Growers are dropping herbicide and can't find people to mow around the vines. I'd like us to make a solar-powered robot mower that lives in the vineyard from spring to autumn and keeps about a hectare short on its own, getting round all of it every ten days in June. We'd sell about 150 a year to vineyard machinery dealers, who lend them to estates and look after them with a set of hex keys. One person has to load it into a van, so keep it under 25 kg, 850 mm long, 480 mm wide with the wheels turned any way they go, and 350 mm high to pass under the lowest wire.

It should cut at least 250 mm a pass and get within 10 mm of a trunk without barking it. Stakes as thin as 8 mm must survive. The grower sets the cutting height by hand, with the lowest setting under 70 mm and the highest over 90 mm. The ground is rough: 15% slopes, and ruts that put one wheel 90 mm above its partner, with all the wheels still on the ground. It will sit out in rain, dew, dust and vineyard sprays, and I don't want turf torn up at the row ends.

On a full battery it should run 16 hours without sun, and fill from a wall socket overnight, say 12 hours. Nobody will be watching it, so the blades must stop within 2 seconds if it's lifted or tipped. It has to stay inside a plot drawn on a map, with no buried wire. These things get stolen, so the battery needs to be under lock and we need to be able to find the machine.

---

**1. What a hectare and a trunk ask for**

- Area: a 180 mm tyre at 26.7 rpm covers 905 m/h. With a 304 mm cut that is 275 m² an hour.
- Sun: 35 W × 5 sun hours × 0.85 gives about 150 Wh a day, or 6 hours at a 25 W budget. Ten days cover 16,500 m², which leaves room for overlap and turns.
- Loads: 450 N on the middle of the nose from a trunk, 380 N on an outer part, 400 N upward from a stone, 19 Nm on the steering stops and 16 Nm on the roll stops.

**2. Three small cutters across the nose**

One 304 mm disc has to stay ahead of the front axle's clamps, which reach 33 mm forward of its middle. That makes the robot about 935 mm long against the 850 allowed. Between the axles it could never reach a trunk. Three 100 mm circles at 102 mm pitch give the same width and a short nose.

Each head has a 40 mm brushless motor directly on its spindle. At 6,000 rpm the tips run at 628 × 0.050 = 31 m/s, fast enough for light swinging blades. The rated 0.045 Nm is 28 W. Three 0.8 mm blades of hardened 420 stainless swing on each disc and fold back when they hit a stone.

**3. A toothed guard that touches the trunk first**

The 6 mm stainless guard reaches 56 mm from each spindle and the blades 50 mm. Its teeth stand 5 mm apart. An 8 mm stake lodged between two tips still clears the blades by 2 mm.

The push goes through six posts, a 4 mm bar and the spindle housings to the carrier, then through the height post and guide to the front axle. The cover carries none of it. In the carrier's 5 mm tab, 450 N × 83 mm = 37 Nm, over 68 mm left between screw holes, gives about 130 MPa. On an outer head, 380 N also twists it: roughly 160 MPa. 5052-H32 yields near 190, but thousands of trunks tire it at the holes: its thickness needs a fatigue sum.

**4. Four driven wheels and a free rear axle**

With two fixed axles, turning means scrubbing: 0.7 × 226 N × 0.195 m = 31 Nm. Four wheels at rated torque give 15 Nm, and the turf tears. A steering motor would add a drive and its gearing.

Instead, the rear axle turns freely 25° each way about a vertical kingpin, steered by the speed difference of its own wheels. A magnet and sensor read the angle. The axle also rolls 17° each way, which lifts one wheel 342 × sin 17° = 100 mm above the other.

**5. Wheel drives inside the axle tubes**

- Need: at 23 kg on 15%, climbing takes 34 N and thick grass about as much again. That is 1.5 Nm a wheel, and the 42 mm gearmotors give 2 Nm, 5 Nm peak.
- Room: two 95 mm motors and the 20 mm spigots that hold them, in a 280 mm tube, 50 × 3, leave 50 mm in the middle for leads.
- Bearings: two 6001 carry each stub shaft. A 340 N bump and 60 N of side scrub put about 1.7 kN on the outer one, against roughly 2.4 kN static. The motor's shaft floats in a keyed socket, so the gearbox takes no thrust.

**6. Stops for the rear pivot**

Peak wheel torque gives 5 / 0.09 × 0.342 = 19 Nm of steering. A 12 mm finger meets a polyurethane pad at 31.3 mm: 607 N over 16 × 12 mm, or 3.2 MPa. Roll ends on a stainless plate under the fork, with padded wings 57 mm from the axis: 281 N. Two 6004 bearings, 25 mm between centres, take that 16 Nm as 640 N each.

**7. Cutting height by one screw**

A motorised lift is hard to justify for a setting that changes a few times a season. The block hangs on a flat post in a T-slot. One M8 screw, reached through the cover, enters one of three sockets: 60, 80 or 100 mm. It also presses the post against the guide.

**8. Shell, frame and battery**

At 150 a year, tub, lid and cover are formed ASA sheet, each on one tool. A bent 5052 channel joins front axle and rear pivot. Bolts clamp steel sleeves through the tub, so the plastic doesn't creep under them. The lid seal presses sideways, so the trimmed edge need not be exact in height.

The pack leaves through a key-locked hatch in the belly. Through the lid, a swap would mean eleven screws and moving the panel.

**9. Power, leads and finding the way**

- Pack: 14.4 V × 31.5 Ah = 454 Wh. Panel: 36 cells of 32 × 156 mm, 0.18 m², about 35 W.
- Fuse: four wheel motors at 2.75 A and three cutters at 3 A make 20 A, so 25 A.
- A satellite receiver and a mobile modem hold the robot to its plot. A tracker with its own cell helps find it.
- Front wheel leads rise through a tube above the axle and rear ones through the hollow kingpin. Both bores are 13 mm, so that a motor's plug passes beside the other lead. Cutter leads loop to sealed M12 plugs.

**Making**

- Formed and trimmed ASA: tub, lid, cutter cover. They need draft and open shapes.
- Laser-cut sheet, bent where needed: frame, battery box, hatch, carrier, nose plate, discs, guard, bar, roll stop.
- Turned: housings, hubs, spacers and the ends of the sawn axle tubes in 6061; shafts, kingpin and seal tracks in 303.
- Milled 6061: axle brackets, rocker, fork, height guide and post.
- Moulded: 600 rims in PA6-GF30 and 600 rubber tyres a year. Ribs on the rim drive the tyre. Ten M3 socket screws hold each wheel disc, in brass inserts pressed hot into the rim: tapping screws would have a cross slot, which a hex key doesn't fit.
- Printed ASA: lid posts, tail plate, pack tray, cam keeper.
- Cut foam and rubber: collar, pads, gaskets.
- Bought: motors, bearings, seals, panel, pack, antennas, cameras, tracker, lock, stop button, connectors, fasteners.

**Assembly and service**

1. Fit posts, sleeves, sockets, tail plate, stop button and hatch to the tub.
2. Lay in the frame with box and pack, then bolt on the pivot.
3. Build the rear axle in its fork, push the kingpin up and tighten its nuts.
4. Bolt on the front axle with nose plate and guide.
5. Build the cutting block. Draw each spindle onto its bearings before locking it to the motor's shaft.
6. Slide in the block; add cover, boards, lid and wheels.

For blades, slacken three screws, twist the disc 36° and drop it through the guard. For the pack, turn the key, unplug it and pull the strap.

**Check against the brief**

- Length 777 mm over the stop button and height 292 mm over the antenna: met.
- Width 392 mm straight, about 420 mm at full lock: met.
- Mass: 20 kg is the design figure; adding up the pieces gives nearer 23 kg. Under 25 so far, but comb, roof, springs, lift sensor and a larger pack come on top: add them up, and weigh the first one.
- Cut 304 mm, less two 2 mm strips between the circles: met. Heights 60 to 100 mm: met.
- Within 10 mm of a trunk: met nose-on, at 6 mm. Missed alongside, where the wheels keep the blades 44 mm away, so the robot must nose up to each trunk. Would that do, or must the outer heads reach past the wheels? Whether the steel teeth mark the bark, at up to 450 N: to be tested, but 9 MPa under one 8.5 × 6 mm tooth crushes most green wood, so it must approach more slowly.
- 8 mm stakes: the guard keeps the blades 2 mm off an upright one; at a lean of about 20° nothing is left. Whether the robot's push bends them: to be tested. At the highest cut, 0.7 × 226 N × 93 mm puts 290 MPa into a steel one, and mild steel yields at 235, so the controller must limit both push and approach speed.
- 90 mm rut: met, at 100 mm with the other axle level. At the lowest cut the guard runs 50 mm above the ground and can land on a hump. Rear tyres clear the tub by only about 3 mm at full lock and roll, so mud may rub: the wells need more room.
- 15% slope: torque met; grip, and holding by gear drag and shorted windings without a brake, to be tested.
- Turf at row ends: to be tested.
- Hectare in ten days: the bare area takes 36 of the 60 hours; nosing up to trunks and standby have to be worked out, then tested.
- 16 hours: 25 W × 16 = 400 Wh of 454. The cutters may take 18 W, which leaves little for wheels in wet grass. Thick grass takes 34 N × 0.25 m/s = 8.5 W, cameras and tracker 2 W: 28.5 W before losses, and the pack gives 28.4. Missed there: it needs a larger pack. In other grass: to be tested.
- Wall charging: 31.5 Ah at 4 A, about 8 hours: met, also by a larger pack of up to 45 Ah.
- Blades stopped in 2 s: braking should take about 1 s; to be tested. The red stop button on the tail triggers the brake too. The robot backs only over ground that it has just driven, so that posts don't press the button. Cut off at once by the main switch, the blades would coast for about 9 s, so a timer keeps the drivers fed for 3 s more, while they brake. Missed for a level lift, which is only inferred from tilt and motor currents. A sensor that feels the front axle lose its load must trigger the brake. The brackets hold that axle rigidly, so a sprung seat or a strain gauge has to be worked out first.
- Rain, sprays and a season's wear: to be tested. Copper sprays pit bare aluminium, so those parts need anodising, which isn't specified yet.
- Staying in its plot: to be tested under leaves.
- Theft: battery under lock: met. Finding the machine: to be tested, as the tracker sits under the solar panel.
- Hex keys: met for blades, tyres and height; missed for the kingpin's nuts, which need a hook spanner, and for the hexagon nuts of antenna, cameras, sockets, pack connector, main switch, vent, lock, hanger rods and stop button, the sensor's standoffs and the circlips. May dealers keep spanners and pliers for these? Also missed: hands clear of the blades. One must carry the block while the height screw is out. A constant-force spring on each side of the guide must take over that weight, sized once the block is weighed with its comb and roof.

Two more weak spots. The band above the guard is open to fingers from the side: missed. An upright comb on the guard, with the same 5 mm gaps, and a roof from its top to the bar must close it, hold off leaning stakes and stay under the cover's edge at the highest cut; whether tall grass still gets in, and clippings out, has to be tested. Their shape has to be worked out: there are only 6 mm between the blades' circle and the guard's tips, and at the highest cut the bar's top is 1 mm under the cover's edge. The block may resonate near its 100 Hz running speed, so a run-up test must set the speeds that the controller skips.

The model that follows doesn't have the comb, its roof, the lift sensor, the height springs, the larger pack, the roomier rear wells and the anodising yet. It can't be released before they are in.

design.py (build123d, millimetres) builds the pieces and their assembly, and ends with product, the parts list, where each made piece names the folder of its shop programs. Its other words: bodies: what moves as one, the first standing still; joins: how the copies of a body hold; joints: a tree, each at 0 in the pose drawn; after: joints that move first; holds_by: the pair that keeps a setting, or hand, or load; stops: copies that meet at the end of a range; rolls: how it runs on the floor; cables: drawn only; order: each copy with the way it comes from, and how far; show: about six seconds of the product at work; comes_out: pulls right out; along: threaded on before the wire is fixed; yearly: how many are made in a year; spec: the ratings, loads, sizes and flows of such a product; drives: what moves each axis; tools: tool points with their payload. Part 1 of 4:

FILE: design.py
"""The nose points to -x."""

import math
from functools import cache

from build123d import *


# ---------------------------------------------------------------- axes
FRONT_X, REAR_X, AXLE_Z, TRACK = -200, 190, 90, 342
STEER, STEER_RANGE, ROLL_RANGE = 11, 25, 17
ROLL_RISE = 36  # roll axis above the rear axle
CUTTER_X, CUTTER_PITCH, CUTTER_Z = -330, 102, 81  # CUTTER_Z: foot of the spindle housings, at a 60 mm cut
CUTTER_YS = (-CUTTER_PITCH, 0, CUTTER_PITCH)
HEIGHT_STEP, HEIGHT_TRAVEL = 20, 40

# ---------------------------------------------------------------- tub, lid and cutter cover
HALF_WIDTH, NOSE, NOSE_CORNER, TAIL, CORNER_R = 195, -363, -351, 376, 24
SEAM, SEAM_GAP, LID_TOP, DRAFT = 256, 1.4, 286, 3
GASKET_T, GASKET_FIT = 1.5, 1.25  # flat rubber, free and fitted, under all that passes the shells
GASKET_SINK = (GASKET_T - GASKET_FIT) / 2
POST_RING, POST_GROOVE = (7, 2), (2.7, 1.45)  # O-ring 7 x 2; its groove's width and depth
SHEET_PLUS = 0.15  # what sits on a formed shell's free face allows for the sheet's tolerance
SEAL_LIP, SEAL_LEG, SEAL_WALL, SEAL_BACK, SEAL_HIGH = 0.8, 4, 2, 10, 11  # the lid seal's profile, from the outer edge of the tub's rim
SEAL_BULB, SEAL_BULB_AT = (4, 6), (5.6, 7)
DECK, BELLY, TUNNEL, KEEL = 172, 102, 153, 73
SEAT = 0.5  # routed into the tub's free face, so that the wall is true under axles and hatch whatever the draw leaves
TUB_WALL, LID_WALL, COVER_WALL = 4, 3.5, 2.5
FLANK, FLANK_DRAFT, KEEL_HALF, KEEL_DRAFT, KEEL_END, TAIL_LEAN = 184, 6, 87, 3, 364, 3.5
SHOULDER_LINE = [(-400, 158), (-290, 167, 200), (-225, 191, 250), (-30, 235, 900), (400, 235), (400, 300), (-400, 300)]
# Tunnel, wells and bumper stand 3 mm or more off the rear tube and tyres at full lock and full roll together
HULL_LINE = [(-262, 262), (-258, DECK, 20), (-152, DECK, 12), (-141, BELLY, 26), (98, BELLY, 40), (134, TUNNEL, 40), (256, TUNNEL, 30), (272, KEEL, 26), (KEEL_END, KEEL, 20)]
WELL_FRONT, WELL_ROOF = ((28, 200, 200), (-1, -0.15, 0.33)), ((28, 200, 203), (-0.6, -0.08, 1))  # rear wheel well: point and normal of each face
BUMPER_CENTRE, BUMPER_R, BUMPER_UNDER = (215, 0, 105), 150, ((0, 200, 231), (0, 0.6, -1))
ARCH_R, ARCH_Y, ARCH_DRAFT = 103, 142, 6
BAY_HALF, BAY_BACK, BAY_EAVE, BAY_TOP, BAY_LEAN = 134, -272, 222, 239, 2
POCKET_R = 68  # room for the fork
NOTCH_FLOOR, NOTCH_PLAN = 274, [(-385, -59), (-316, -29, 10), (-316, 29, 10), (-385, 59)]
PANEL_X, PANEL_SIZE, CELL_SIZE, CELL_GAP, CELL_COUNT = 24, (656, 344, 2), (32, 156), 2, 18
RIBBON, RIBBON_COUNT, BUS_WIDE = (1.5, 0.2), 3, 5
JUNCTION_X, JUNCTION_SIZE = 300, (40, 30, 14)
LID_SCREW_XS, LID_SCREW_INSET, NOSE_POST_ANGLE = (-306, -103, 100, 303), 18, 3.5
ANTENNA_X, CAMERA_X, CAMERA_Y = -338, -322, 45
AERIAL_X, AERIAL_Z, AERIAL_SIZE = -235, 228, (100, 20, 1)  # the cellular aerial, inside the right cheek and clear of panel and frame
OUTLET_YS, OUTLET_Z, OUTLET_LONG = (-96, -74, 74), 204, 47  # the cutters' sockets in the bay's wall
COVER_FRONT, COVER_BACK, COVER_HALF, COVER_FOOT, COVER_EAVE, COVER_TOP, COVER_DRAFT = -366, -286, 131, 122, 210, 222, 2
BAND_PROUD, BAND_TOP, BAND_END, BAND_DRAFT = 5, 145, 48, 1
VEE_FOOT, VEE_TOP, VEE_DEPTH, VEE_WIDTHS = 146, 215, 7, (9, 70)
COVER_SCREW_XS, COVER_SCREW_Z = (-295, -313), 131
COVER_NOTCH = (-312, 136)  # its front and width; the height post rises through it
TAIL_PLATE, TAIL_PLATE_Z, TAIL_FLOOR = (136, 70, 11), 134, 2.5
TAIL_HOLES = {"switch": (0, 20.2), "charge": (42, 12.2), "vent": (-42, 12.2)}  # y and diameter
BUTTON_Z, BUTTON_D = 210, 16  # the stop button, above the tail plate
DRAIN_D, KEEL_DRAIN, HATCH_DRAIN = 6, (318, 0), (48, -45)

# ---------------------------------------------------------------- frame, battery and boards
SHEET, THIN_SHEET, BEND_R = 3, 2, 4
FRAME_Z = DECK + TUB_WALL
FRAME_TOP = FRAME_Z + SHEET
FRAME_ENDS, FRAME_HALF, FRAME_HIGH = (-235, 238), 85, 26
SLEEVE_D, SEAT_Z = 11, DECK + SEAT
PACK_X, PACK_Z, PACK_SIZE = -25, 105.5, (114, 136, 62)
STRAP, STRAP_RISE, STRAP_LOOP = (20, 1), 18, (64, 5)
BOX_SIZE, BOX_RIVETS = (134, 156, 50), [(x, y) for x in (-50, 50) for y in (-42, 42)]
PACK_PLUG, PACK_PLUG_D, PACK_PLUG_DROP, PACK_PLUG_THREAD = (56, 4), 16, 32, 12  # within a hand's reach of the hatch
PAD_SIZE, PAD_XS, COLLAR_Z, COLLAR_HIGH, COLLAR_RIB = (16, 40, 8), (PACK_X - 26, PACK_X + 26), 127, 20, (6, 2)  # a rib's radius and squeeze
HATCH_X, HATCH_OPENING, HATCH_CORNER, HATCH_LAP, HATCH_GAP, HATCH_SEAL = -14, (160, 142), 7, 6, 3, (4, 4)
HATCH_Z, HATCH_DROP = BELLY + SEAT - HATCH_GAP - SHEET, 10
TONGUE_X, TONGUE_WIDE, TONGUE_FOOT, TONGUE_HOOK, TONGUE_ANGLE, TONGUE_RIVETS = HATCH_X - HATCH_OPENING[0] / 2, 128, 26, 6, 45, [(-75, -45), (-75, 45)]
TRAY_PLAY, TRAY_LEAD, RIVET_HEAD = 0.5, 1, 7
LOCK_X, LOCK_D, LOCK_FLATS, LOCK_LONG, CAM_SQUARE = 46, 19, 16, 16, 6.2
LOCK_FACE, CAM_Z, CAM_REACH, CAM_WIDE = HATCH_Z - GASKET_FIT, LOCK_LONG + 0.1, 29, 16
KEEPER_X, KEEPER_Y, KEEPER_RAMP, KEEPER_PLAY = (21, 33), (-10, 20), (14, 2.5), 0.8
BOARD_X, BOARD_SIZE, BOARD_T, BOARD_RISE = -75, (170, 140), 1.6, 15
BOARD_HOLES = [(x, y) for x in (-80, 0, 80) for y in (-65, 65)] + [(-66, -18), (66, -26)]
BOARD_Z = FRAME_Z + BOARD_RISE
TRACKER_X, TRACKER_SIZE, TRACKER_EAR = 105, (45, 70, 18), 42
SOCKET_SIZES = {  # each supply pin-out has a pin count of its own, so that no lead fits where it would do harm
    "motor": (5, 9.9, 10), "cutter": (5, 11.9, 10), "signal": (5.8, 12.4, 10), "angle": (5.8, 9.9, 10), "thermistor": (5.8, 7.4, 10), "stop": (5.8, 14.9, 10),
    "charge": (8.5, 7.9, 16), "power": (8.2, 15.6, 24), "aerial": (6.4, 6.4, 16), "tab": (7.6, 3.4, 18)}
SOCKETS = {  # on the main board: kind, x, y
    "left cutter": ("cutter", -77, -49), "middle cutter": ("cutter", -77, -32), "right cutter": ("cutter", -77, 49),
    "front left": ("motor", -77, -5), "front right": ("motor", -77, 17), "rear left": ("motor", 77, -53), "rear right": ("motor", 77, -38),
    "left camera": ("signal", -45, -62), "right camera": ("signal", -45, 62), "angle": ("angle", 45, -62), "tracker": ("signal", 52, -22), "thermistor": ("thermistor", 12, 61), "stop": ("stop", 10, -50),
    "panel": ("charge", 66, 61), "charger": ("charge", 78, 50), "pack": ("power", 78, -12), "switch in": ("tab", 76, 12), "switch out": ("tab", 76, 27),
    "antenna": ("aerial", -77, 34), "cellular": ("aerial", -20, 65)}
SOCKET_PINS = {  # the large pins of JST VH, XT60, 6.3 mm tab and SMA: x, y, hole
    "charge": [(0, side * 1.98, 1.7) for side in (-1, 1)], "power": [(0, side * 3.6, 4.5) for side in (-1, 1)], "tab": [(side * 2.54, 0, 1.4) for side in (-1, 1)],
    "aerial": [(0, 0, 1.5)] + [(u * 2.54, v * 2.54, 1.7) for u in (-1, 1) for v in (-1, 1)]}

# ---------------------------------------------------------------- axles and wheel drives; z runs outward from the tube's end
TUBE_D, TUBE_WALL, TUBE_HALF, TUBE_BORE, TUBE_SCREW = 50, 3, 140, 44.2, 8
SPIGOT, HOUSING_NOSE, HOUSING_WAIST, TUBE_TAP = 20, 28, 23, 9.2
GEARMOTOR_D, GEARMOTOR_LONG, GEARMOTOR_PILOT, GEARMOTOR_PCD, GEARMOTOR_SHAFT = 42, 95, 25, 36, 8  # 42 mm planetary face
WHEEL_BEARING, WHEEL_BEARING_Z = (12, 28, 8), 2  # 6001
WHEEL_CLIP_Z = WHEEL_BEARING_Z + 2 * WHEEL_BEARING[2]
O_RING_GROOVE = (41, -17.2, -14.5)  # O-ring 41 x 2, inboard of the tube's screw holes
STUB_HEAD, STUB_END = (22, -17, 0), 51.5
MOTOR_KEY, MOTOR_KEY_Z, MOTOR_KEY_TOP = (3, 12), 10, 5.2  # DIN 6885 A 3 x 3 in the gearmotor's shaft, from its face
STUB_KEYWAY, STUB_KEYWAY_LONG = MOTOR_KEY_TOP + 0.1, 14  # its flanks end so far from the axis, in a round roof
KEY_SIZE, KEY_Z, KEY_FLOOR, KEYWAY_TOP = (4, 14), 40, 3.5, 7.8  # DIN 6885 A 4 x 4
HUB_D, HUB_Z, DISC_Z, HUB_PCD = 30, 30, 49, 21
DISC_D, RIM_PCD, RIM_SCREWS = 116, 98, 10
RIM_D, RIM_FLANGE, RIM_BORE, RIM_WIDE, RIM_WALL = 109.6, 118, 53, 36, 3
RIM_RIB = 2.5  # radius of the ribs that drive the tyre, one between each two screws
RIM_INSERT, RIM_HOLE, RIM_BOSS = (4.2, 6), 8, 4.2  # an M3 insert's diameter and length, its hole's depth and its boss's radius
TYRE_D, TYRE_WIDE, LUG_HIGH, LUG_COUNT, LUG_DRAFT = 180, 44, 4, 20, 25
TYRE_Z = TRACK / 2 - TUBE_HALF
RING_R, EAR_X, EAR_HALF, SLIT, CLAMP_X, MILLED_R = 33, 47, 14, 2, 40, 6.5  # slit clamp round the tube
BRACKET_Y, BRACKET_T, BRACKET_FRONT, BRACKET_BOLTS = 70, 15, -75, (-26, 24)
BRACKET_SEAT, BRACKET_SEAT_X = (80, 20, 8.5), FRONT_X - 2
BRACKET_WINDOW = [(-54, 41, 7), (24, 41, 7), (24, 59, 7), (-54, 59, 7)]
RISER_D, RISER_BORE, LEAD_D, LEAD_OFF = 16, 13, 4, 2.4  # a motor's plug passes the bore beside the other lead

# ---------------------------------------------------------------- rear pivot
ROCKER_WIDE, ROCKER_TOP, ROCKER_BORE, ROCKER_DRAIN, TRUNNION_D, BUSH_D = 38, 46, 20, (5, 30), 10, 12
FORK_WIDE, FORK_INSIDE, FORK_LEG, FORK_FOOT, FORK_UNDER, FORK_TOP, FORK_PCD, FORK_PILOT = 40, 34.1, 14, -14, 20, 30, 35, 18
ROLL_STOP_T, ROLL_STOP_FLAT, ROLL_STOP_DIP, ROLL_PAD, ROLL_PAD_Y, ROLL_STOP_TIP = 4, 25, 30, (16, 2), 57, 67
KINGPIN_Z = AXLE_Z + ROLL_RISE + FORK_TOP
PIVOT_BEARING, PIVOT_SPACER, PIVOT_BEARING_Z = (20, 42, 12), 13, FRAME_TOP - 2  # 6004
PIVOT_NUT_Z, PIVOT_NUT = PIVOT_BEARING_Z + 2 * PIVOT_BEARING[2] + PIVOT_SPACER, 6  # KM4, M20 x 1
KINGPIN_BORE, KINGPIN_TOP, KINGPIN_FLAT, KINGPIN_FLARE = RISER_BORE, 239, 8.5, 1.2
KINGPIN_RUN_OUT = 2  # the thread ends so far inside the upper bearing, so that the nut tightens on the rings
PIVOT_D, PIVOT_FLANGE, PIVOT_PCD, PIVOT_DROP = 52, (84, 8), 70, 11
STANDOFF_ANGLES, STANDOFF = (126, 234), (7, 80, 6)  # across flats, length and stud
SENSOR_Z = FRAME_TOP + PIVOT_FLANGE[1] + STANDOFF[1]
SENSOR_CHIP, SENSOR_GAP = 1.2, 1.3  # the AS5048A hangs under its board and faces the magnet across this gap
FINGER_Z, FINGER_T, FINGER_HUB = PIVOT_NUT_Z + PIVOT_NUT, 12, 36
ARM_Z, ARM_REACH, ARM_FOOT, ARM_WIDE, ARM_HOLES = FINGER_Z + FINGER_T, 22, 44, 20, [(37, -5), (37, 5)]
ARM_HIGH = SENSOR_Z - SENSOR_CHIP - SENSOR_GAP - ARM_Z
BUFFER, BUFFER_R = (16, 4, FINGER_T), 31.3  # 19 N m on a steering stop press it with 3.2 MPa
STOP_FACE, STOP_BACK, STOP_BORE, STOP_TOP = ARM_WIDE / 2 + BUFFER[1], 76, PIVOT_D + 2, ARM_Z + 1  # a stop's face lies so far from the finger's middle at full lock, its back at that angle
SENSOR_SOCKET_X, MAGNET = -20, (8, 3)

# ---------------------------------------------------------------- cutting block; z runs up from the foot of the spindle housings
SPINDLE_HOUSING, SPINDLE_RING, SPINDLE_NECK = (32, 37), (38, 12), (30, 13, 17)
HEIGHT_TICK, HEIGHT_TICK_Z = (31.2, 0.8), COVER_FOOT - CUTTER_Z - HEIGHT_STEP  # level with the cover's foot at the middle height
SPINDLE_BEARING, SPINDLE_BEARING_Z = (8, 16, 5), 8  # 688 with C3 clearance, as both its rings sit tight
CUTTER_MOTOR, MOTOR_PILOT, MOTOR_PCD, MOTOR_SHAFT = (40, 32), 16, 25, 5
CUTTER_RPM = 6000
CARRIER_T, CARRIER_BEND, CARRIER_WIDE, CARRIER_TAB, CARRIER_SCREWS = 5, 7.5, 38, (79, 38), [(y, z) for y in (-30, 30) for z in (18, 31)]
MOTOR_Z = SPINDLE_HOUSING[1] + CARRIER_T
SPINDLE_HEAD, SPINDLE_SET_Z, ROTOR_SET_Z, SPINDLE_PORT = (13, 20, 34), 28, -7.5, 5
ROTOR_D, ROTOR_FLANGE, ROTOR_TOP, ROTOR_FACE = 44, (80, 1.5), -5, -16
DISC_PILOT, DISC_PILOT_END, DISC_PILOT_LEAD = 13, ROTOR_FACE - 2, 0.4  # on the hub, in the blade disc's reamed bore
BLADE_DISC_D, BLADE_DISC_T, KEYHOLE_R, KEYHOLE_TURN, KEYHOLE_MOUTH, BLADE_PIVOT = 58, 4, 14, 36, 8.2, 23
BLADE_ROOT, BLADE_TIP, BLADE_WIDE, BLADE_T, BLADE_BEVEL, BLADE_PIN = 6, 27, 14, 0.8, 25, 6
BLADE_Z, BLADE_SWING = ROTOR_FACE - BLADE_DISC_T - 1, 111.5  # a blade folds back to the head of a disc screw
SKID_D, SKID_Z = 66, BLADE_Z - 1 - THIN_SHEET
BAR_WIDE, BAR_T, HANGER_Y = 40, 4, 66
GUARD_POST, END_POST, WEB_Y = (10, 21), (-8, 160), CUTTER_PITCH / 2
WEB_POST_XS, WEB_ENDS, WEB_SLOT = (27, 42), (-26, 49), (5, -4)  # the guard's webs between the heads; a slot's width and end
GUARD_POSTS = [(x, side * y) for side in (-1, 1) for x, y in (END_POST, *[(x, WEB_Y) for x in WEB_POST_XS])]
GUARD_T = 6
GUARD_Z = -BAR_T - GUARD_POST[1] - GUARD_T
GUARD_OPENING, GUARD_ROOT, GUARD_TIP, TOOTH_ROOT, TOOTH_WIDE, TOOTH_PITCH, GULLET_R = 35, 42, 56, 5, 8.5, 15, 2
NOSE_PLATE_T, NOSE_PLATE_Z, NOSE_PLATE_HIGH, NOSE_TAB = 4, 120, 42, (45, 14)
NOSE_PLATE_X = FRONT_X + BRACKET_FRONT
NOSE_SCREW_ZS, GUIDE_SCREW_Y = (130, 152), 52
GUIDE_X, GUIDE_Z, GUIDE_SIZE, GUIDE_WALL, GUIDE_MOUTH = NOSE_PLATE_X - NOSE_PLATE_T, 125, (30, 128, 95), 8, 80
POST_SIZE, POST_PLAY, POST_CORNER, POST_EDGE, STOP_Z, STOP_GROOVE = (10, 110, 74), 0.3, 3, 0.8, 170, 5
LOCK_Y, LOCK_Z, LOCK_SOCKET, LOCK_MOUTH = 48, 174, (8.2, 5), 12
POST_X, POST_Z, GUIDE_LIP = GUIDE_X - GUIDE_WALL - POST_SIZE[0], 118, GUIDE_WALL + POST_SIZE[0] + POST_PLAY
CARRIER_BACK = POST_X - CUTTER_X

PITCH = {3: 0.5, 4: 0.7, 5: 0.8, 6: 1, 8: 1.25}
CLEAR = {3: 3.4, 4: 4.5, 5: 5.5, 6: 6.6, 8: 8.5}
SLIP = 0.03  # comes off a shaft that slides into a reamed bore
K5, M7 = 0.005, -0.01  # on a bearing's journal and seat
ON_Z, UNDER_Z = (Align.CENTER, Align.CENTER, Align.MIN), (Align.CENTER, Align.CENTER, Align.MAX)


# ================================================================ features
def tan(degrees):
    return math.tan(math.radians(degrees))


def polar(r, degrees):
    return r * math.cos(math.radians(degrees)), r * math.sin(math.radians(degrees))


def circle_of(pcd, count, start=0):
    return [polar(pcd / 2, start + k * 360 / count) for k in range(count)]


def facing(point, way):
    """A place whose z axis points out of the work."""
    return Location(Plane(point, z_dir=way))


def outline(rows):
    """A polygon; a third number rounds that corner."""
    with BuildSketch() as sketch:
        Polygon(*[row[:2] for row in rows], align=None)
        for x, y, radius in (row for row in rows if len(row) > 2):
            fillet(sketch.vertices().sort_by_distance((x, y, 0))[0], radius)
    return sketch.sketch


def inset(sketch, wall):
    return offset(sketch, -wall, kind=Kind.INTERSECTION, mode=Mode.PRIVATE) if wall else sketch


def turn(*steps, mode=Mode.ADD):
    """Revolves a stepped section about z; a step is (diameter, from, to)."""
    with BuildSketch(Plane.XZ) as section:
        for d, z0, z1 in steps:
            with Locations((0, z0)):
                Rectangle(d / 2, z1 - z0, align=Align.MIN)
    revolve(section.sketch, Axis.Z, mode=mode)


def bore(*steps):
    turn(*steps, mode=Mode.SUBTRACT)


def lead_in(part, size, *rims):
    """Chamfers the round edges given as (diameter, z)."""
    circles = part.edges().filter_by(GeomType.CIRCLE)
    chamfer([e for e in circles for d, z in rims if abs(2 * e.radius - d) < 0.01 and abs(e.arc_center.Z - z) < 0.01], size)


def drill(places, d, depth):
    with Locations(*places), Locations((0, 0, 0.1)):
        Cylinder(d / 2, depth + 0.1, align=UNDER_Z, mode=Mode.SUBTRACT)


def tap(places, size, depth):
    """A blind thread, with its core hole three pitches deeper."""
    drill(places, size, depth)
    drill(places, size - PITCH[size], depth + 3 * PITCH[size])


def countersink(places, size, depth):
    """For an ISO 10642 head, 2.24 d across."""
    drill(places, CLEAR[size], depth)
    with Locations(*places), Locations((0, 0, 0.5)):
        Cone(size / 2, 1.12 * size + 0.5, 0.62 * size + 0.5, align=UNDER_Z, mode=Mode.SUBTRACT)


def pierce(points, d):
    with Locations(*points):
        Circle(d / 2, mode=Mode.SUBTRACT)


def channel(half, high, t, r):
    """The section of a U, bent from sheet."""
    return outline([(-half, high), (-half, 0, r + t), (half, 0, r + t), (half, high), (half - t, high), (half - t, t, r), (t - half, t, r), (t - half, high)])


def strip(points, t, r):
    """The section of a sheet that is bent along a line, and lies to the left of it."""
    points = [Vector(point) for point in points]
    ways = [(b - a).normalized() for a, b in zip(points, points[1:])]
    near, far = [], []
    for point, a, b in zip(points, ways[:1] + ways, ways + ways[-1:]):
        mitre, left = point + (a + b).rotate(Axis.Z, 90) * t / (1 + a.dot(b)), a.cross(b).Z
        near.append((point.X, point.Y, *[r + t * (left > 0)] * (a is not b)))
        far.append((mitre.X, mitre.Y, *[r + t * (left < 0)] * (a is not b)))
    return outline(near + far[::-1])


def creases(part, low=0, high=SEAM - 7):
    """The edges, between two heights, at which two faces meet at an angle."""
    sides = {}
    for face in part.faces():
        for edge in face.edges():
            sides.setdefault(edge, []).append(face)
    return [e for e, f in sides.items() if len(f) == 2 and low < (e @ 0.5).Z < high and f[0].normal_at(e @ 0.5).get_angle(f[1].normal_at(e @ 0.5)) > 3]


def upright(part):
    return part.faces().filter_by(lambda face: abs(face.normal_at().Z) < 0.01)


def ring(bore_d, d, long, edge=0):
    with BuildPart() as part:
        turn((d, 0, long))
        bore((bore_d, 0, long))
        if edge:
            lead_in(part, edge, (d, 0), (d, long))
    return part.part


# ================================================================ places on the shell
NOSE_R = (HALF_WIDTH**2 + (NOSE_CORNER - NOSE) ** 2) / (2 * (NOSE_CORNER - NOSE))
LID_POSTS = [Pos(0, 0, LID_TOP - LID_WALL) * place * Pos(0, -LID_SCREW_INSET) for place in (
    *[Pos(x, side * HALF_WIDTH) * Rot(0, 0, 180 * (side < 0)) for side in (-1, 1) for x in LID_SCREW_XS], Pos(TAIL, 0) * Rot(0, 0, -90),
    *[Pos(NOSE + NOSE_R, 0) * Rot(0, 0, 90 + side * NOSE_POST_ANGLE) * Pos(0, NOSE_R) for side in (-1, 1)])]
LID_SCREWS = [(round(place.position.X, 3), round(place.position.Y, 3)) for place in LID_POSTS]
BAY_R = (BAY_HALF**2 + (BAY_TOP - BAY_EAVE) ** 2) / (2 * (BAY_TOP - BAY_EAVE))
CAMERAS = [Pos(CAMERA_X, 0, BAY_TOP - BAY_R) * Rot(-side * math.degrees(math.asin(CAMERA_Y / BAY_R)), 0, 0) * Pos(0, 0, BAY_R) for side in (-1, 1)]
OUTLETS = [Pos(BAY_BACK - (OUTLET_Z - DECK) * tan(BAY_LEAN), y, OUTLET_Z) * Rot(0, -90 - BAY_LEAN, 0) for y in OUTLET_YS]
AERIAL = Pos(AERIAL_X, HALF_WIDTH - TUB_WALL - (SEAM - AERIAL_Z) * tan(DRAFT), AERIAL_Z) * Rot(90 - DRAFT, 0, 0)
TAIL_FACE = Location(Plane((KEEL_END + (TAIL_PLATE_Z - KEEL) * tan(TAIL_LEAN), 0, TAIL_PLATE_Z), x_dir=(0, 1, 0), z_dir=(1, 0, -tan(TAIL_LEAN))))
BUTTON_FACE = facing((KEEL_END + (190 - KEEL) * tan(TAIL_LEAN) + (BUTTON_Z - 190) / 36, 0, BUTTON_Z), (36, 0, -1))  # above the hull's knuckle the tail leans 1 in 36
FRAME_BOLTS = [(FRONT_X + x, side * BRACKET_Y) for side in (-1, 1) for x in BRACKET_BOLTS]
PIVOT_BOLTS = [(REAR_X + x, y) for x, y in circle_of(PIVOT_PCD, 4)]
BAND_HALF = COVER_HALF + BAND_PROUD - (COVER_SCREW_Z - COVER_FOOT) * tan(BAND_DRAFT)
COVER_SCREWS = [facing((x, side * BAND_HALF, COVER_SCREW_Z), (0, side, tan(BAND_DRAFT))) for side in (-1, 1) for x in COVER_SCREW_XS]
KEY_HOLE = facing((COVER_FRONT, LOCK_Y, LOCK_Z), (-1, 0, 0))
NOSE_HALF = round(BAND_HALF - COVER_WALL - NOSE_TAB[1] / 2 * tan(BAND_DRAFT), 1)


# ================================================================ formed shells; each body takes the wall by which it lies inside the skin
def plan(wall):
    with BuildSketch() as sketch:
        with BuildLine():
            ThreePointArc((NOSE_CORNER, HALF_WIDTH), (NOSE, 0), (NOSE_CORNER, -HALF_WIDTH))
            Polyline((NOSE_CORNER, -HALF_WIDTH), (TAIL, -HALF_WIDTH), (TAIL, HALF_WIDTH), (NOSE_CORNER, HALF_WIDTH))
        make_face()
        fillet(sketch.vertices(), CORNER_R)
    return inset(sketch.sketch, wall)


def shoulder(wall):
    """The full-width band under the seam, which sweeps down into the cheeks."""
    with BuildPart() as part:
        extrude(Plane.XY.offset(SEAM + 12) * plan(wall), amount=125, dir=(0, 0, -1))
        draft(upright(part), Plane.XY.offset(SEAM), -DRAFT)
        extrude(Plane.XZ * inset(outline(SHOULDER_LINE), wall), amount=250, both=True, mode=Mode.INTERSECT)
        fillet(creases(part.part), 9 - wall)
    return part.part


def wedge(faces, grow, radius, start):
    """A block behind two slanted faces that meet in a round edge."""
    with BuildPart() as part:
        with Locations((start, 75, 40)):
            Box(420 - start, 130, 240, align=Align.MIN)
        for point, normal in faces:
            split(bisect_by=Plane(point, z_dir=normal).offset(grow), keep=Keep.BOTTOM)
        fillet(part.edges().filter_by(Axis((0, 0, 0), Vector(faces[0][1]).cross(Vector(faces[1][1])))), radius + grow)
    return part.part


def bumper(wall):
    """The step under the tail; its front arches over the rear tyre."""
    with BuildPart() as part:
        with Locations((200, 75, 140)):
            Box(220, 130, 140, align=Align.MIN)
        with Locations(BUMPER_CENTRE):
            Cylinder(BUMPER_R + wall, 500, rotation=(90, 0, 0), mode=Mode.SUBTRACT)
        split(bisect_by=Plane(BUMPER_UNDER[0], z_dir=BUMPER_UNDER[1]).offset(-wall), keep=Keep.BOTTOM)
        fillet(part.edges().filter_by(GeomType.ELLIPSE), 20 - wall)
    return part.part


def rear_well(wall):
    """The long arch in which a rear wheel swings."""
    arch, step = wedge((WELL_FRONT, WELL_ROOF), wall, 70, -60), bumper(wall)
    with BuildPart() as part:
        add(arch)
        add(step, mode=Mode.SUBTRACT)
        split(bisect_by=Plane((0, KEEL_HALF, KEEL), z_dir=(0, 1, -tan(KEEL_DRAFT))).offset(-wall))
        floor = min(part.faces(), key=lambda face: face.center().Y)
        fillet([e for e in floor.edges() if (e @ 0.5).Z > 45 and (e @ 0.5).X < 415], 9 + wall)
    return part.part


def hull(wall):
    """Belly, axle tunnel and keel."""
    well = rear_well(wall)
    knuckle = KEEL_END + (190 - KEEL) * tan(TAIL_LEAN)
    side = outline([*HULL_LINE, (knuckle, 190, 200), (knuckle + 2, 262)])
    top, foot = FLANK - wall, FLANK - wall - (SEAM - 70) * tan(FLANK_DRAFT)
    with BuildPart() as part:
        extrude(Plane.XZ * inset(side, wall), amount=250, both=True)
        extrude(Plane.YZ * outline([(-top, SEAM), (-foot, 70), (foot, 70), (top, SEAM)]), amount=500, both=True, mode=Mode.INTERSECT)
        fillet(creases(part.part), 19 - wall)
        add([well, well.mirror(Plane.XZ)], mode=Mode.SUBTRACT)
        fillet(creases(part.part), 12 - wall)
    return part.part


def front_well(wall):
    with BuildPart() as part:
        with BuildSketch(Plane.XZ.offset(wall - ARCH_Y)):
            with Locations((FRONT_X, AXLE_Z)):
                Circle(ARCH_R + wall - wall * tan(ARCH_DRAFT))
        extrude(amount=-65, taper=-ARCH_DRAFT)
        fillet(part.faces().sort_by(Axis.Y)[0].edges(), 7 + wall)
    return part.part


def arched(half, foot_half, foot, eave, crown):
    with BuildSketch() as sketch:
        with BuildLine():
            Polyline((-half, eave), (-foot_half, foot), (foot_half, foot), (half, eave))
            ThreePointArc((half, eave), (0, crown), (-half, eave))
        make_face()
    return sketch.sketch


def cutter_bay(wall):
    with BuildPart() as part:
        extrude(Plane.YZ.offset(-400) * inset(arched(BAY_HALF, BAY_HALF + 4, 140, BAY_EAVE, BAY_TOP), -wall), amount=145, dir=(1, 0, 0))
        split(bisect_by=Plane((BAY_BACK, 0, DECK), z_dir=(1, 0, tan(BAY_LEAN))).offset(wall), keep=Keep.BOTTOM)
        fillet([e for e in part.edges() if (e @ 0.5).Z > 150 and (e @ 0.5).X > -399], 10 + wall)
    return part.part


def fork_pocket(wall):
    with BuildPart() as part:
        with BuildSketch(Plane((REAR_X, 0, DECK + wall))):
            Circle(POCKET_R + wall)
        extrude(amount=-110, taper=-DRAFT)
        fillet(part.faces().sort_by(Axis.Z)[-1].edges(), 6 + wall)
    return part.part


@cache
def tub_body(wall):
    high, low, arch, bay, pocket = shoulder(wall), hull(wall), front_well(wall), cutter_bay(wall), fork_pocket(wall)
    with BuildPart() as part:
        add([high, low])
        fillet(creases(part.part), 4 + wall)
        add([arch, arch.mirror(Plane.XZ)], mode=Mode.SUBTRACT)
        fillet(creases(part.part), 7 - wall)
        add([bay, pocket], mode=Mode.SUBTRACT)
        fillet(creases(part.part), 7 - wall)
    return part.part


def tub_holes():
    """The drilled holes as (place on the outside, diameter)."""
    under = lambda x, y, z: facing((x, y, z), (0, 0, -1))
    return [
        *[(under(x, y, DECK), SLEEVE_D + 0.2) for x, y in FRAME_BOLTS + PIVOT_BOLTS],
        (under(FRONT_X, 0, DECK), RISER_D + 0.5),
        (under(*KEEL_DRAIN, KEEL), DRAIN_D),
        *[(place * Rot(180, 0, 0), 10.2) for place in CAMERAS],
        *[(place, 12.2) for place in OUTLETS],
        *[(TAIL_FACE * Pos(y, 0), d) for y, d in TAIL_HOLES.values()],
        (BUTTON_FACE, BUTTON_D + 0.2),
    ]


def tub_seats():
    """The routed seats as (plane of the floor, outline): hatch seal, pivot ring and axle brackets."""
    return [
        (Plane((HATCH_X, 0, BELLY + SEAT)), RectangleRounded(*(size + 2 * HATCH_LAP for size in HATCH_OPENING), 12)),
        (Plane((REAR_X, 0, SEAT_Z)), Circle(PIVOT_FLANGE[0] / 2 + 3)),
        *[(Plane((BRACKET_SEAT_X, side * BRACKET_Y, SEAT_Z)), RectangleRounded(*BRACKET_SEAT)) for side in (-1, 1)],
    ]


def make_tub():
    skin, room, seats = tub_body(0), tub_body(TUB_WALL), tub_seats()
    with BuildPart() as part:
        add(skin)
        split(bisect_by=Plane.XY.offset(SEAM), keep=Keep.BOTTOM)
        add(room, mode=Mode.SUBTRACT)
        with BuildSketch(Plane((HATCH_X, 0, BELLY))):  # battery opening
            RectangleRounded(*HATCH_OPENING, HATCH_CORNER)
        with BuildSketch(Plane((REAR_X, 0, DECK))):
            Circle(PIVOT_D / 2 + 0.25)
        extrude(amount=TUB_WALL + 1, both=True, mode=Mode.SUBTRACT)
        extrude([(floor * seat).face() for floor, seat in seats], amount=-3, mode=Mode.SUBTRACT)
        add([place * Pos(0, 0, 1) * Cylinder(d / 2, TUB_WALL + 2, align=UNDER_Z, mode=Mode.PRIVATE) for place, d in tub_holes()], mode=Mode.SUBTRACT)
    return part.part


def antenna_notch(wall):
    with BuildPart() as part:
        extrude(Plane.XY.offset(NOTCH_FLOOR - wall) * inset(outline(NOTCH_PLAN), -0.7 * wall), amount=22, dir=(0, 0, 1))
        draft(upright(part), Plane.XY.offset(NOTCH_FLOOR - wall), -20)
        fillet([e for e in part.faces().sort_by(Axis.Z)[0].edges() if (e @ 0.5).X > -380], 3 + wall)
    return part.part


@cache
def lid_body(wall):
    notch = antenna_notch(wall)
    with BuildPart() as part:
        extrude(Plane.XY.offset(SEAM - 9) * plan(wall), amount=LID_TOP - wall - SEAM + 9, dir=(0, 0, 1))
        draft(upright(part), Plane.XY.offset(SEAM + SEAM_GAP), DRAFT)
        fillet(part.faces().sort_by(Axis.Z)[-1].edges(), 6 - wall)
        add(notch, mode=Mode.SUBTRACT)
        fillet(creases(part.part, SEAM, LID_TOP + 1), 5.5 - wall)
    return part.part


def make_lid():
    skin, room = lid_body(0), lid_body(LID_WALL)
    with BuildPart() as part:
        add(skin)
        split(bisect_by=Plane.XY.offset(SEAM + SEAM_GAP))
        add(room, mode=Mode.SUBTRACT)
        with BuildSketch(Plane((JUNCTION_X, 0, LID_TOP))):  # for the panel's junction box
            RectangleRounded(JUNCTION_SIZE[0] + 4, JUNCTION_SIZE[1] + 4, 5)
        extrude(amount=-LID_WALL, mode=Mode.SUBTRACT)
        countersink([(x, y, LID_TOP) for x, y in LID_SCREWS], 4, LID_WALL)
        drill([(ANTENNA_X, 0, NOTCH_FLOOR)], 10.2, LID_WALL)
    return part.part


def make_lid_post():
    """Glued inside the tub's rim, under the seal, while it is screwed to the lid; origin under the lid, on the screw."""
    rim, foot = SEAM - LID_TOP + LID_WALL, -39
    ledge, wall = rim - SEAL_LEG - 0.5, lambda z: LID_SCREW_INSET - TUB_WALL + (z - rim) * tan(DRAFT)
    with BuildPart() as part:
        extrude(Plane.YZ * outline([(-7, 0), (-7, -22), (7, foot), (wall(foot), foot), (wall(ledge), ledge), (7, ledge), (7, 0)]), amount=15, both=True)
        drill([(0, 0, 0)], 5, 11)
        with BuildSketch():  # its O-ring shuts off the screw's hole
            Circle(POST_RING[0] / 2 + POST_GROOVE[0])
            Circle(POST_RING[0] / 2, mode=Mode.SUBTRACT)
        extrude(amount=-POST_GROOVE[1], mode=Mode.SUBTRACT)
    return part.part


def cover_block(front, half, corner, foot, high, lean, wall):
    with BuildPart() as part:
        rows = [(-250, -half), (-250, half), (front, half, corner), (front, -half, corner)]
        extrude(Plane.XY.offset(foot) * inset(outline(rows), wall), amount=high, dir=(0, 0, 1))
        draft([face for face in upright(part) if face.center().X < COVER_BACK], Plane.XY.offset(COVER_FOOT), lean)
    return part.part


def cover_band(wall):
    """The raised strip along the foot of the cover, on one side."""
    block = cover_block(COVER_FRONT - BAND_PROUD, COVER_HALF + BAND_PROUD, 28, COVER_FOOT - 10, BAND_TOP - wall - COVER_FOOT + 10, BAND_DRAFT, wall)
    with BuildPart() as part:
        add(block)
        split(bisect_by=Plane((0, BAND_END, COVER_FOOT), z_dir=(0, 1, -0.6)).offset(wall))
        fillet([e for e in creases(part.part, COVER_FOOT - 9) if (e @ 0.5).X < COVER_BACK], 4.5 - wall)
    return part.part


def cover_vee(wall):
    """The V-shaped recess in the cover's face, which runs on over its top as a trough."""
    (foot, top), face = VEE_WIDTHS, COVER_FRONT + VEE_DEPTH
    rows = [(-foot, VEE_FOOT, 8), (foot, VEE_FOOT, 8), (top, COVER_TOP + 15), (-top, COVER_TOP + 15)]
    floor = [(face, COVER_FOOT), (-230, COVER_FOOT), (-230, VEE_TOP), (face + (VEE_TOP - COVER_FOOT) * tan(COVER_DRAFT), VEE_TOP, 8)]
    with BuildPart() as part:
        extrude(Plane.YZ.offset(COVER_FRONT - 10) * inset(outline(rows), -wall), amount=135, dir=(1, 0, 0))
        extrude(Plane.XZ * inset(outline(floor), wall), amount=100, both=True, mode=Mode.SUBTRACT)
        fillet([e for e in creases(part.part, VEE_FOOT - 8, VEE_TOP + 1) if COVER_FRONT < (e @ 0.5).X < COVER_BACK], 2 + wall)
    return part.part


@cache
def cover_body(wall):
    block = cover_block(COVER_FRONT, COVER_HALF, 25, COVER_FOOT - 10, 125, COVER_DRAFT, wall)
    band, vee = cover_band(wall), cover_vee(wall)
    with BuildPart() as part:
        add(block)
        extrude(Plane.YZ * inset(arched(COVER_HALF + 8, COVER_HALF + 8, 90, COVER_EAVE - 2, COVER_TOP), wall), amount=400, both=True, mode=Mode.INTERSECT)
        fillet([e for e in creases(part.part, BAND_TOP + 50) if (e @ 0.5).X < COVER_BACK], 8 - wall)
        add(vee, mode=Mode.SUBTRACT)
        fillet([e for e in creases(part.part, VEE_FOOT - 8) if (e @ 0.5).X < COVER_BACK], 4.5 - wall)
        add([band, band.mirror(Plane.XZ)])
    return part.part


def make_cutter_cover():
    skin, room = cover_body(0), cover_body(COVER_WALL)
    with BuildPart() as part:
        add(skin)
        split(bisect_by=Plane.XY.offset(COVER_FOOT))
        split(bisect_by=Plane.YZ.offset(COVER_BACK), keep=Keep.BOTTOM)
        add(room, mode=Mode.SUBTRACT)
        with BuildSketch(Plane((COVER_NOTCH[0], 0, COVER_TOP))):
            RectangleRounded(40, COVER_NOTCH[1], 5, align=(Align.MIN, Align.CENTER))
        extrude(amount=COVER_TOP - VEE_TOP + COVER_WALL + 1, both=True, mode=Mode.SUBTRACT)
        drill([KEY_HOLE], 8, 8)  # for the 6 mm key of the height screw
        drill([place * Pos(0, 0, 1) for place in COVER_SCREWS], CLEAR[4], COVER_WALL + 2)
    return part.part


# ================================================================ frame and battery bay
def make_frame():
    with BuildPart() as part:
        extrude(Plane.YZ.offset(FRAME_ENDS[0]) * channel(FRAME_HALF, FRAME_HIGH, SHEET, BEND_R), amount=FRAME_ENDS[1] - FRAME_ENDS[0], dir=(1, 0, 0))
        fillet(part.edges().filter_by(Axis.Y).group_by(Axis.Z)[-1], 8)
        with BuildSketch():
            for points, d in (
                (FRAME_BOLTS + PIVOT_BOLTS, CLEAR[6]),
                ([(REAR_X, 0)], PIVOT_D + 0.5),
                ([(FRONT_X, 0)], RISER_D + 0.5),
                ([PACK_PLUG], PACK_PLUG_D + 0.3),
                ([(BOARD_X + x, y) for x, y in BOARD_HOLES], 4.2),  # M3 clinch standoffs
                ([(PACK_X + x, y) for x, y in BOX_RIVETS], 4.2),
                ([(TRACKER_X, side * TRACKER_EAR) for side in (-1, 1)], 5.4),  # M4 clinch nuts
            ):
                with Locations(*points):
                    Circle(d / 2)
        extrude(amount=SHEET, mode=Mode.SUBTRACT)
    return part.part


def make_battery_box():
    """A pan that hangs under the frame, open side down."""
    long, wide, high = BOX_SIZE
    relief = 2 * THIN_SHEET
    with BuildPart() as part:
        extrude(Plane.XZ * channel(long / 2, high, THIN_SHEET, THIN_SHEET), amount=wide / 2 - relief - 2, both=True)
        extrude(Plane.YZ * channel(wide / 2, high, THIN_SHEET, THIN_SHEET), amount=long / 2 - relief - 2, both=True)
        drill([(x, y, THIN_SHEET) for x, y in BOX_RIVETS], 4.2, THIN_SHEET)
    return part.part


def make_battery_collar():
    """Only its eight ribs touch the pack, which a light pull draws out."""
    (long, wide, _), (r, squeeze) = PACK_SIZE, COLLAR_RIB
    with BuildPart() as part:
        with BuildSketch():
            RectangleRounded(long + 4, wide + 4, 8)
            with GridLocations(long + 2 * (r - squeeze), 80, 2, 2):
                Circle(r, mode=Mode.SUBTRACT)
            with GridLocations(64, wide + 2 * (r - squeeze), 2, 2):
                Circle(r, mode=Mode.SUBTRACT)
        opening = extrude(amount=COLLAR_HIGH, mode=Mode.PRIVATE)
        with BuildSketch():
            RectangleRounded(BOX_SIZE[0] - 2 * THIN_SHEET, BOX_SIZE[1] - 2 * THIN_SHEET, 4)
        extrude(amount=COLLAR_HIGH)
        add(opening, mode=Mode.SUBTRACT)
    return part.part


def make_battery_pad():
    """Soft closed-cell EPDM sponge, 20 kPa at a quarter's squeeze, as are the collar and the hatch seal."""
    with BuildPart() as part:
        with BuildSketch():
            RectangleRounded(*PAD_SIZE[:2], 6)
        extrude(amount=PAD_SIZE[2])
    return part.part


def lock_section(play):
    with BuildSketch() as sketch:  # cam lock, 19 x 16 double-D
        Circle(LOCK_D / 2 + play)
        Rectangle(30, LOCK_FLATS + 2 * play, mode=Mode.INTERSECT)
    return sketch.sketch


def make_hatch():
    with BuildPart() as part:
        with BuildSketch():
            RectangleRounded(HATCH_OPENING[0] + 2 * HATCH_LAP, HATCH_OPENING[1] + 2 * HATCH_LAP, 12)
            pierce([(x - HATCH_X, y) for x, y in TONGUE_RIVETS], 4.2)
            pierce([(HATCH_DRAIN[0] - HATCH_X, HATCH_DRAIN[1])], DRAIN_D)
        extrude(amount=SHEET)
        extrude(Pos(LOCK_X - HATCH_X, 0) * lock_section(0.15), amount=SHEET, mode=Mode.SUBTRACT)
    return part.part


def make_lock_cam():
    """Origin on the lock's axis."""
    with BuildPart() as part:
        with BuildSketch():
            SlotCenterPoint((CAM_REACH / 2, 0), (CAM_REACH, 0), CAM_WIDE)
            Circle(CAM_REACH, mode=Mode.INTERSECT)
            Rectangle(CAM_SQUARE + 0.2, CAM_SQUARE + 0.2, mode=Mode.SUBTRACT)
        extrude(amount=SHEET)
    return part.part


def make_cam_keeper():
    """Its ramp draws the hatch onto the seal, and its wall keeps the tongue hooked; origin on the tub's floor, on the lock's axis."""
    (near, far), (left, right), (run, rise), ledge = KEEPER_X, KEEPER_Y, KEEPER_RAMP, LOCK_FACE + CAM_Z - BELLY - TUB_WALL
    with BuildPart() as part:
        extrude(Plane.YZ.offset(near) * outline([(left, 0), (right, 0), (right, ledge - rise), (right - run, ledge), (left, ledge)]), amount=far - near, dir=(1, 0, 0))
        with Locations((CAM_REACH + KEEPER_PLAY, left, 0)):
            Box(far - CAM_REACH - KEEPER_PLAY, right - left, ledge + SHEET + 1, align=Align.MIN)
    return part.part


def make_hatch_tongue():
    """Its tip stands square on the tub's floor, so the seal doesn't drive the hatch back. Origin on the hatch, under the opening's front edge."""
    t, floor, knee = THIN_SHEET, BELLY + TUB_WALL - HATCH_Z - SHEET, 1.5
    crest = floor + (TONGUE_HOOK + knee) * tan(HATCH_DROP)
    with BuildPart() as part:
        extrude(Plane.XZ * strip([(-TONGUE_HOOK, floor), (knee, crest), (knee + crest / tan(TONGUE_ANGLE), 0), (TONGUE_FOOT, 0)], t, t), amount=TONGUE_WIDE / 2, both=True)
        with Locations(*[(x - TONGUE_X, y, t) for x, y in TONGUE_RIVETS]):  # the rivets are flush under the pack
            CounterSinkHole(2.1, RIVET_HEAD / 2, t, counter_sink_angle=90)
    return part.part


def make_pack_tray():
    """The pack's flat seat, and the spigot that centres the hatch in its opening; the tongue lies between its arms. Origin on the middle of the hatch."""
    high, (strap, t) = PACK_Z - HATCH_Z - SHEET, STRAP
    with BuildPart() as part:
        with BuildSketch():
            RectangleRounded(*(size - 2 * TRAY_PLAY for size in HATCH_OPENING), HATCH_CORNER - TRAY_PLAY)
            split(bisect_by=Plane.YZ.offset(PACK_X + PACK_SIZE[0] / 2 - HATCH_X), keep=Keep.BOTTOM)
        extrude(amount=high)
        chamfer(part.faces().sort_by(Axis.Z)[-1].edges(), TRAY_LEAD)
        with Locations((TONGUE_X - HATCH_X, 0)):
            Box(2 * TONGUE_FOOT + TRAY_PLAY, TONGUE_WIDE + TRAY_PLAY, high, align=ON_Z, mode=Mode.SUBTRACT)
        with Locations((PACK_X - HATCH_X, 0, high)):  # room for the pull strap and its loop
            Box(strap + 2, HATCH_OPENING[1], t + 0.6, align=UNDER_Z, mode=Mode.SUBTRACT)
            Box(strap + 2, STRAP_LOOP[0] + 4, high, align=UNDER_Z, mode=Mode.SUBTRACT)
    return part.part


def make_hatch_seal():
    wide, thick = HATCH_SEAL
    with BuildPart() as part:
        with BuildSketch():
            RectangleRounded(*(size + 2 * wide for size in HATCH_OPENING), HATCH_CORNER + wide)
            RectangleRounded(*HATCH_OPENING, HATCH_CORNER, mode=Mode.SUBTRACT)
        extrude(amount=thick)
    return part.part


def tail_blank(thick):
    with BuildPart() as part:
        with BuildSketch():
            RectangleRounded(*TAIL_PLATE[:2], 8)
            for y, d in TAIL_HOLES.values():
                pierce([(y, 0)], d)
        extrude(amount=thick)
    return part.part

def make_tail_plate():
    """Switch, socket and vent lie sunk in its wells, where a post can't reach them."""
    thick = TAIL_PLATE[2]
    with BuildPart() as part:
        add(tail_blank(thick))
        fillet(part.faces().sort_by(Axis.Z)[-1].outer_wire().edges(), 4)
        for y, d in TAIL_HOLES.values():
            with Locations((y, 0, thick)):
                Cone(d / 2 + 6, d / 2 + 8, thick - TAIL_FLOOR, align=UNDER_Z, mode=Mode.SUBTRACT)
    return part.part


def make_tail_gasket():
    return tail_blank(GASKET_T)


# ================================================================ axles and wheels
TUBE_SCREWS = [facing((side * TUBE_D / 2, 0, -TUBE_SCREW), (side, 0, 0)) for side in (-1, 1)]
GEARMOTOR_HOLES, HUB_HOLES, RIM_HOLES = circle_of(GEARMOTOR_PCD, 4, 45), circle_of(HUB_PCD, 4, 45), circle_of(RIM_PCD, RIM_SCREWS)
GEARMOTOR_SEAT, RIM_RIBS = HOUSING_NOSE - 8, circle_of(RIM_D, RIM_SCREWS, 180 / RIM_SCREWS)
CLAMP_SCREW = facing((CLAMP_X, 0, -EAR_HALF), (0, 0, -1))


def make_axle_tube():
    with BuildPart() as part:
        turn((TUBE_D, -TUBE_HALF, TUBE_HALF))
        bore((TUBE_D - 2 * TUBE_WALL, -TUBE_HALF, TUBE_HALF), (TUBE_BORE, TUBE_HALF - SPIGOT - 1, TUBE_HALF), (TUBE_BORE, -TUBE_HALF, SPIGOT + 1 - TUBE_HALF))
        lead_in(part, 1, (TUBE_BORE, TUBE_HALF), (TUBE_BORE, -TUBE_HALF))
        lead_in(part, 0.5, (TUBE_D, TUBE_HALF), (TUBE_D, -TUBE_HALF))
        countersink([Rot(0, flip, 0) * Pos(0, 0, TUBE_HALF) * place for flip in (0, 180) for place in TUBE_SCREWS], 4, 5)
        drill([facing((0, TUBE_D / 2, 0), (0, 1, 0))], RISER_D, 6)  # way out for the motor leads
    return part.part


def make_end_housing():
    """Plugs into the tube."""
    spigot, seat = TUBE_BORE - 0.1, WHEEL_BEARING[1] + M7
    with BuildPart() as part:
        turn((spigot, -SPIGOT, O_RING_GROOVE[1]), O_RING_GROOVE, (spigot, O_RING_GROOVE[2], 0), (TUBE_D, 0, HOUSING_NOSE))
        bore((GEARMOTOR_PILOT, -SPIGOT, STUB_HEAD[1]), (HOUSING_WAIST, STUB_HEAD[1], 0), (GEARMOTOR_PILOT, 0, WHEEL_BEARING_Z))
        bore((seat, WHEEL_BEARING_Z, HOUSING_NOSE), (29.4, WHEEL_CLIP_Z, WHEEL_CLIP_Z + 1.3))  # groove for DIN 472 28
        lead_in(part, 1, (spigot, -SPIGOT), (TUBE_D, HOUSING_NOSE))
        lead_in(part, 0.4, (GEARMOTOR_PILOT, -SPIGOT), (seat, HOUSING_NOSE))
        drill([(x, y, HOUSING_NOSE) for x, y in GEARMOTOR_HOLES], CLEAR[3], HOUSING_NOSE + SPIGOT)
        drill([(x, y, HOUSING_NOSE) for x, y in GEARMOTOR_HOLES], 6, HOUSING_NOSE - GEARMOTOR_SEAT)
        tap(TUBE_SCREWS, 4, TUBE_TAP)
    return part.part


def make_stub_shaft():
    """Only its own bearings place it: the gearmotor's greased shaft and key float in its socket, so the gearbox takes no thrust.."""
    journal = WHEEL_BEARING[0]
    with BuildPart() as part:
        turn(STUB_HEAD, (16, STUB_HEAD[2], WHEEL_BEARING_Z), (journal + K5, WHEEL_BEARING_Z, WHEEL_CLIP_Z), (journal - SLIP, WHEEL_CLIP_Z, STUB_END))
        bore((GEARMOTOR_SHAFT, STUB_HEAD[1], STUB_HEAD[2] - 1.5))
        lead_in(part, 0.5, STUB_HEAD[:2], (GEARMOTOR_SHAFT, STUB_HEAD[1]), (journal - SLIP, STUB_END))
        tap([(0, 0, STUB_END)], 4, 10)
        with BuildSketch(Plane.XY.offset(STUB_HEAD[1])):  # takes the gearmotor's key, which carries the torque; the roof keeps the key in its seat
            SlotCenterPoint((0, STUB_KEYWAY / 2), (0, STUB_KEYWAY), MOTOR_KEY[0])
        extrude(amount=STUB_KEYWAY_LONG, mode=Mode.SUBTRACT)
        with BuildSketch(Plane.YZ.offset(KEY_FLOOR)):
            with Locations((0, KEY_Z)):
                SlotOverall(KEY_SIZE[1], KEY_SIZE[0], rotation=90)
        extrude(amount=4, mode=Mode.SUBTRACT)
    return part.part


def make_seal_sleeve():
    """Track of the lip seal."""
    return ring(WHEEL_BEARING[0], 16, HUB_Z - WHEEL_CLIP_Z, 0.5)


def make_wheel_hub():
    with BuildPart() as part:
        turn((HUB_D, HUB_Z, DISC_Z))
        bore((WHEEL_BEARING[0], HUB_Z, DISC_Z))
        lead_in(part, 0.5, (HUB_D, HUB_Z), (HUB_D, DISC_Z), (WHEEL_BEARING[0], HUB_Z))
        with Locations((0, 0, HUB_Z)):
            Box(KEYWAY_TOP, KEY_SIZE[0], DISC_Z - HUB_Z, align=(Align.MIN, Align.CENTER, Align.MIN), mode=Mode.SUBTRACT)
        tap([(x, y, DISC_Z) for x, y in HUB_HOLES], 4, 11)
    return part.part


def make_wheel_disc():
    with BuildPart() as part:
        with BuildSketch():
            Circle(DISC_D / 2)
            pierce([(0, 0)], WHEEL_BEARING[0] + 0.2)
            pierce(HUB_HOLES, CLEAR[4])
            pierce(RIM_HOLES, CLEAR[3])
        extrude(amount=SHEET)
    return part.part


def make_hub_cap():
    with BuildPart() as part:
        with BuildSketch():
            Circle(HUB_D / 2)
            pierce([(0, 0), *HUB_HOLES], CLEAR[4])
        extrude(amount=THIN_SHEET)
    return part.part


def make_rim():
    """Origin on the inner face of its flange."""
    outer, skirt, lean = RIM_D / 2, RIM_BORE / 2, RIM_WIDE * tan(1)
    section = [(skirt, -RIM_WALL), (RIM_FLANGE / 2, -RIM_WALL), (RIM_FLANGE / 2 - 0.1, 0), (outer, 0), (outer - lean, RIM_WIDE - 0.8), (outer - lean - 0.6, RIM_WIDE),
               (outer - 3.6 + lean, RIM_WIDE), (outer - 3.6, 0, 1.5), (skirt + 3, 0, 1.5), (skirt + 2.7, 14), (skirt + 0.3, 14)]
    with BuildPart() as part:
        revolve(Plane.XZ * outline(section), Axis.Z)
        with BuildSketch():
            with PolarLocations(RIM_PCD / 2, RIM_SCREWS):
                Circle(RIM_BOSS)
                Rectangle(outer - 1.2 - RIM_PCD / 2, 2 * RIM_BOSS, align=(Align.MIN, Align.CENTER))
        extrude(amount=RIM_WIDE, taper=0.8)
        with Locations(*RIM_RIBS):
            Cone(RIM_RIB, RIM_RIB - lean, RIM_WIDE - 0.8, align=ON_Z)
        with Locations(*[(x, y, RIM_WIDE) for x, y in RIM_HOLES]):
            Cone(RIM_INSERT[0] / 2 - RIM_HOLE * tan(1), RIM_INSERT[0] / 2, RIM_HOLE, align=UNDER_Z, mode=Mode.SUBTRACT)
        with Locations(*[(x, y, -RIM_WALL) for x, y in RIM_HOLES]):
            Cone(2, 1.5, 28, align=ON_Z, mode=Mode.SUBTRACT)
    return part.part


def make_tyre():
    seat, bead, crown, half = RIM_D / 2 - 0.9, RIM_FLANGE / 2 + 0.5, TYRE_D / 2, TYRE_WIDE / 2
    root, lip, lean = crown - LUG_HIGH, RIM_WIDE / 2 + 0.3, RIM_WIDE * tan(1)  # flange and disc squeeze the lips
    with BuildSketch(Plane.XZ) as carcass:
        with BuildLine():
            for side in (-1, 1):
                Polyline((seat, 0), (seat, side * lip), (bead, side * lip), (bead + 0.5, side * (half - 0.5)), (bead + 3.5, side * (half - 0.5)), (bead + 4.5, side * (half - 1.5)))
                ThreePointArc((bead + 4.5, side * (half - 1.5)), (72, side * half), (root - 5, side * (half - 2.5)))
            ThreePointArc((root - 5, 2.5 - half), (root, 0), (root - 5, half - 2.5))
        make_face()
    with BuildSketch(Plane.XZ) as tread:
        with BuildLine():
            Polyline((crown - 5, half - 1), (72, half - 1), (72, 1 - half), (crown - 5, 1 - half))
            ThreePointArc((crown - 5, 1 - half), (crown, 0), (crown - 5, half - 1))
        make_face()
    with BuildPart() as lug:  # one arm of the chevron
        extrude(Plane.YZ.offset(74) * outline([(-13.5, -2), (-6.5, -2), (14.5, half + 4), (7.5, half + 4)]), amount=17, dir=(1, 0, 0))
        draft(lug.faces().filter_by(Axis.X, reverse=True), Plane.YZ.offset(crown), LUG_DRAFT)
        revolve(tread.sketch, Axis.Z, mode=Mode.INTERSECT)
    with BuildPart() as part:
        revolve(carcass.sketch, Axis.Z)
        arms = (lug.part, lug.part.mirror(Plane.XY))
        add([arms[k % 2].rotate(Axis.Z, k * 180 / LUG_COUNT) for k in range(2 * LUG_COUNT)])
        with Locations(*RIM_RIBS):
            Cylinder(RIM_RIB - lean, 2 * lip, mode=Mode.SUBTRACT)
    return part.part


def slit_clamp(rows, thick):
    """A plate with a slit ring round the axle tube; one M6 screw draws it shut."""
    with BuildSketch(Plane.XZ) as profile:
        add(outline(rows))
        Circle(RING_R)
        fillet([v for v in profile.vertices() if abs(math.hypot(v.X, v.Y) - RING_R) < 0.01 and abs(v.Y) > 1], MILLED_R)
    with BuildPart() as part:
        extrude(profile.sketch, amount=thick / 2, both=True)
        Cylinder(TUBE_D / 2, thick, rotation=(90, 0, 0), mode=Mode.SUBTRACT)
        chamfer([e for e in part.edges().filter_by(GeomType.CIRCLE) if abs(e.radius - TUBE_D / 2) < 0.01], 0.6)
        Box(EAR_X + 1, thick, SLIT, align=(Align.MIN, Align.CENTER, Align.CENTER), mode=Mode.SUBTRACT)
        drill([CLAMP_SCREW], CLEAR[6], EAR_HALF)
        tap([CLAMP_SCREW], 6, 2 * EAR_HALF + 1)
    return part.part


BRACKET_TOP = SEAT_Z - AXLE_Z
BRACKET_TOP_HOLES = [(x, 0, BRACKET_TOP) for x in BRACKET_BOLTS]
BRACKET_FRONT_HOLES = [facing((BRACKET_FRONT, 0, z - AXLE_Z), (-1, 0, 0)) for z in NOSE_SCREW_ZS]


def make_axle_bracket():
    """Holds the front axle under the deck and reaches forward to the nose plate.."""
    rows = [(BRACKET_FRONT, 28, 3), (BRACKET_FRONT, 72, 3), (-38, BRACKET_TOP), (34, BRACKET_TOP, 3), (EAR_X, 40, 20), (EAR_X, -EAR_HALF, 1.5), (0, -EAR_HALF)]
    with BuildPart() as part:
        add(slit_clamp(rows, BRACKET_T))
        extrude(Plane.XZ * outline(BRACKET_WINDOW), amount=BRACKET_T, both=True, mode=Mode.SUBTRACT)
        tap(BRACKET_TOP_HOLES, 6, 15)
        tap(BRACKET_FRONT_HOLES, 6, 14)
    return part.part


def make_cable_riser():
    """Leads the motor cables out of the front tube, and clocks the tube.."""
    long = FRAME_TOP - AXLE_Z - 20
    with BuildPart() as part:
        turn((RISER_D + 0.15, -long, 0), (RISER_D + 3, 0, 1.5))
        bore((RISER_BORE, -long, 1.5))
        lead_in(part, 0.4, (RISER_D + 0.15, -long), (RISER_BORE, 1.5))
    return part.part


# ================================================================ rear pivot
TRUNNIONS = [facing((side * RING_R, 0, ROLL_RISE), (side, 0, 0)) for side in (-1, 1)]
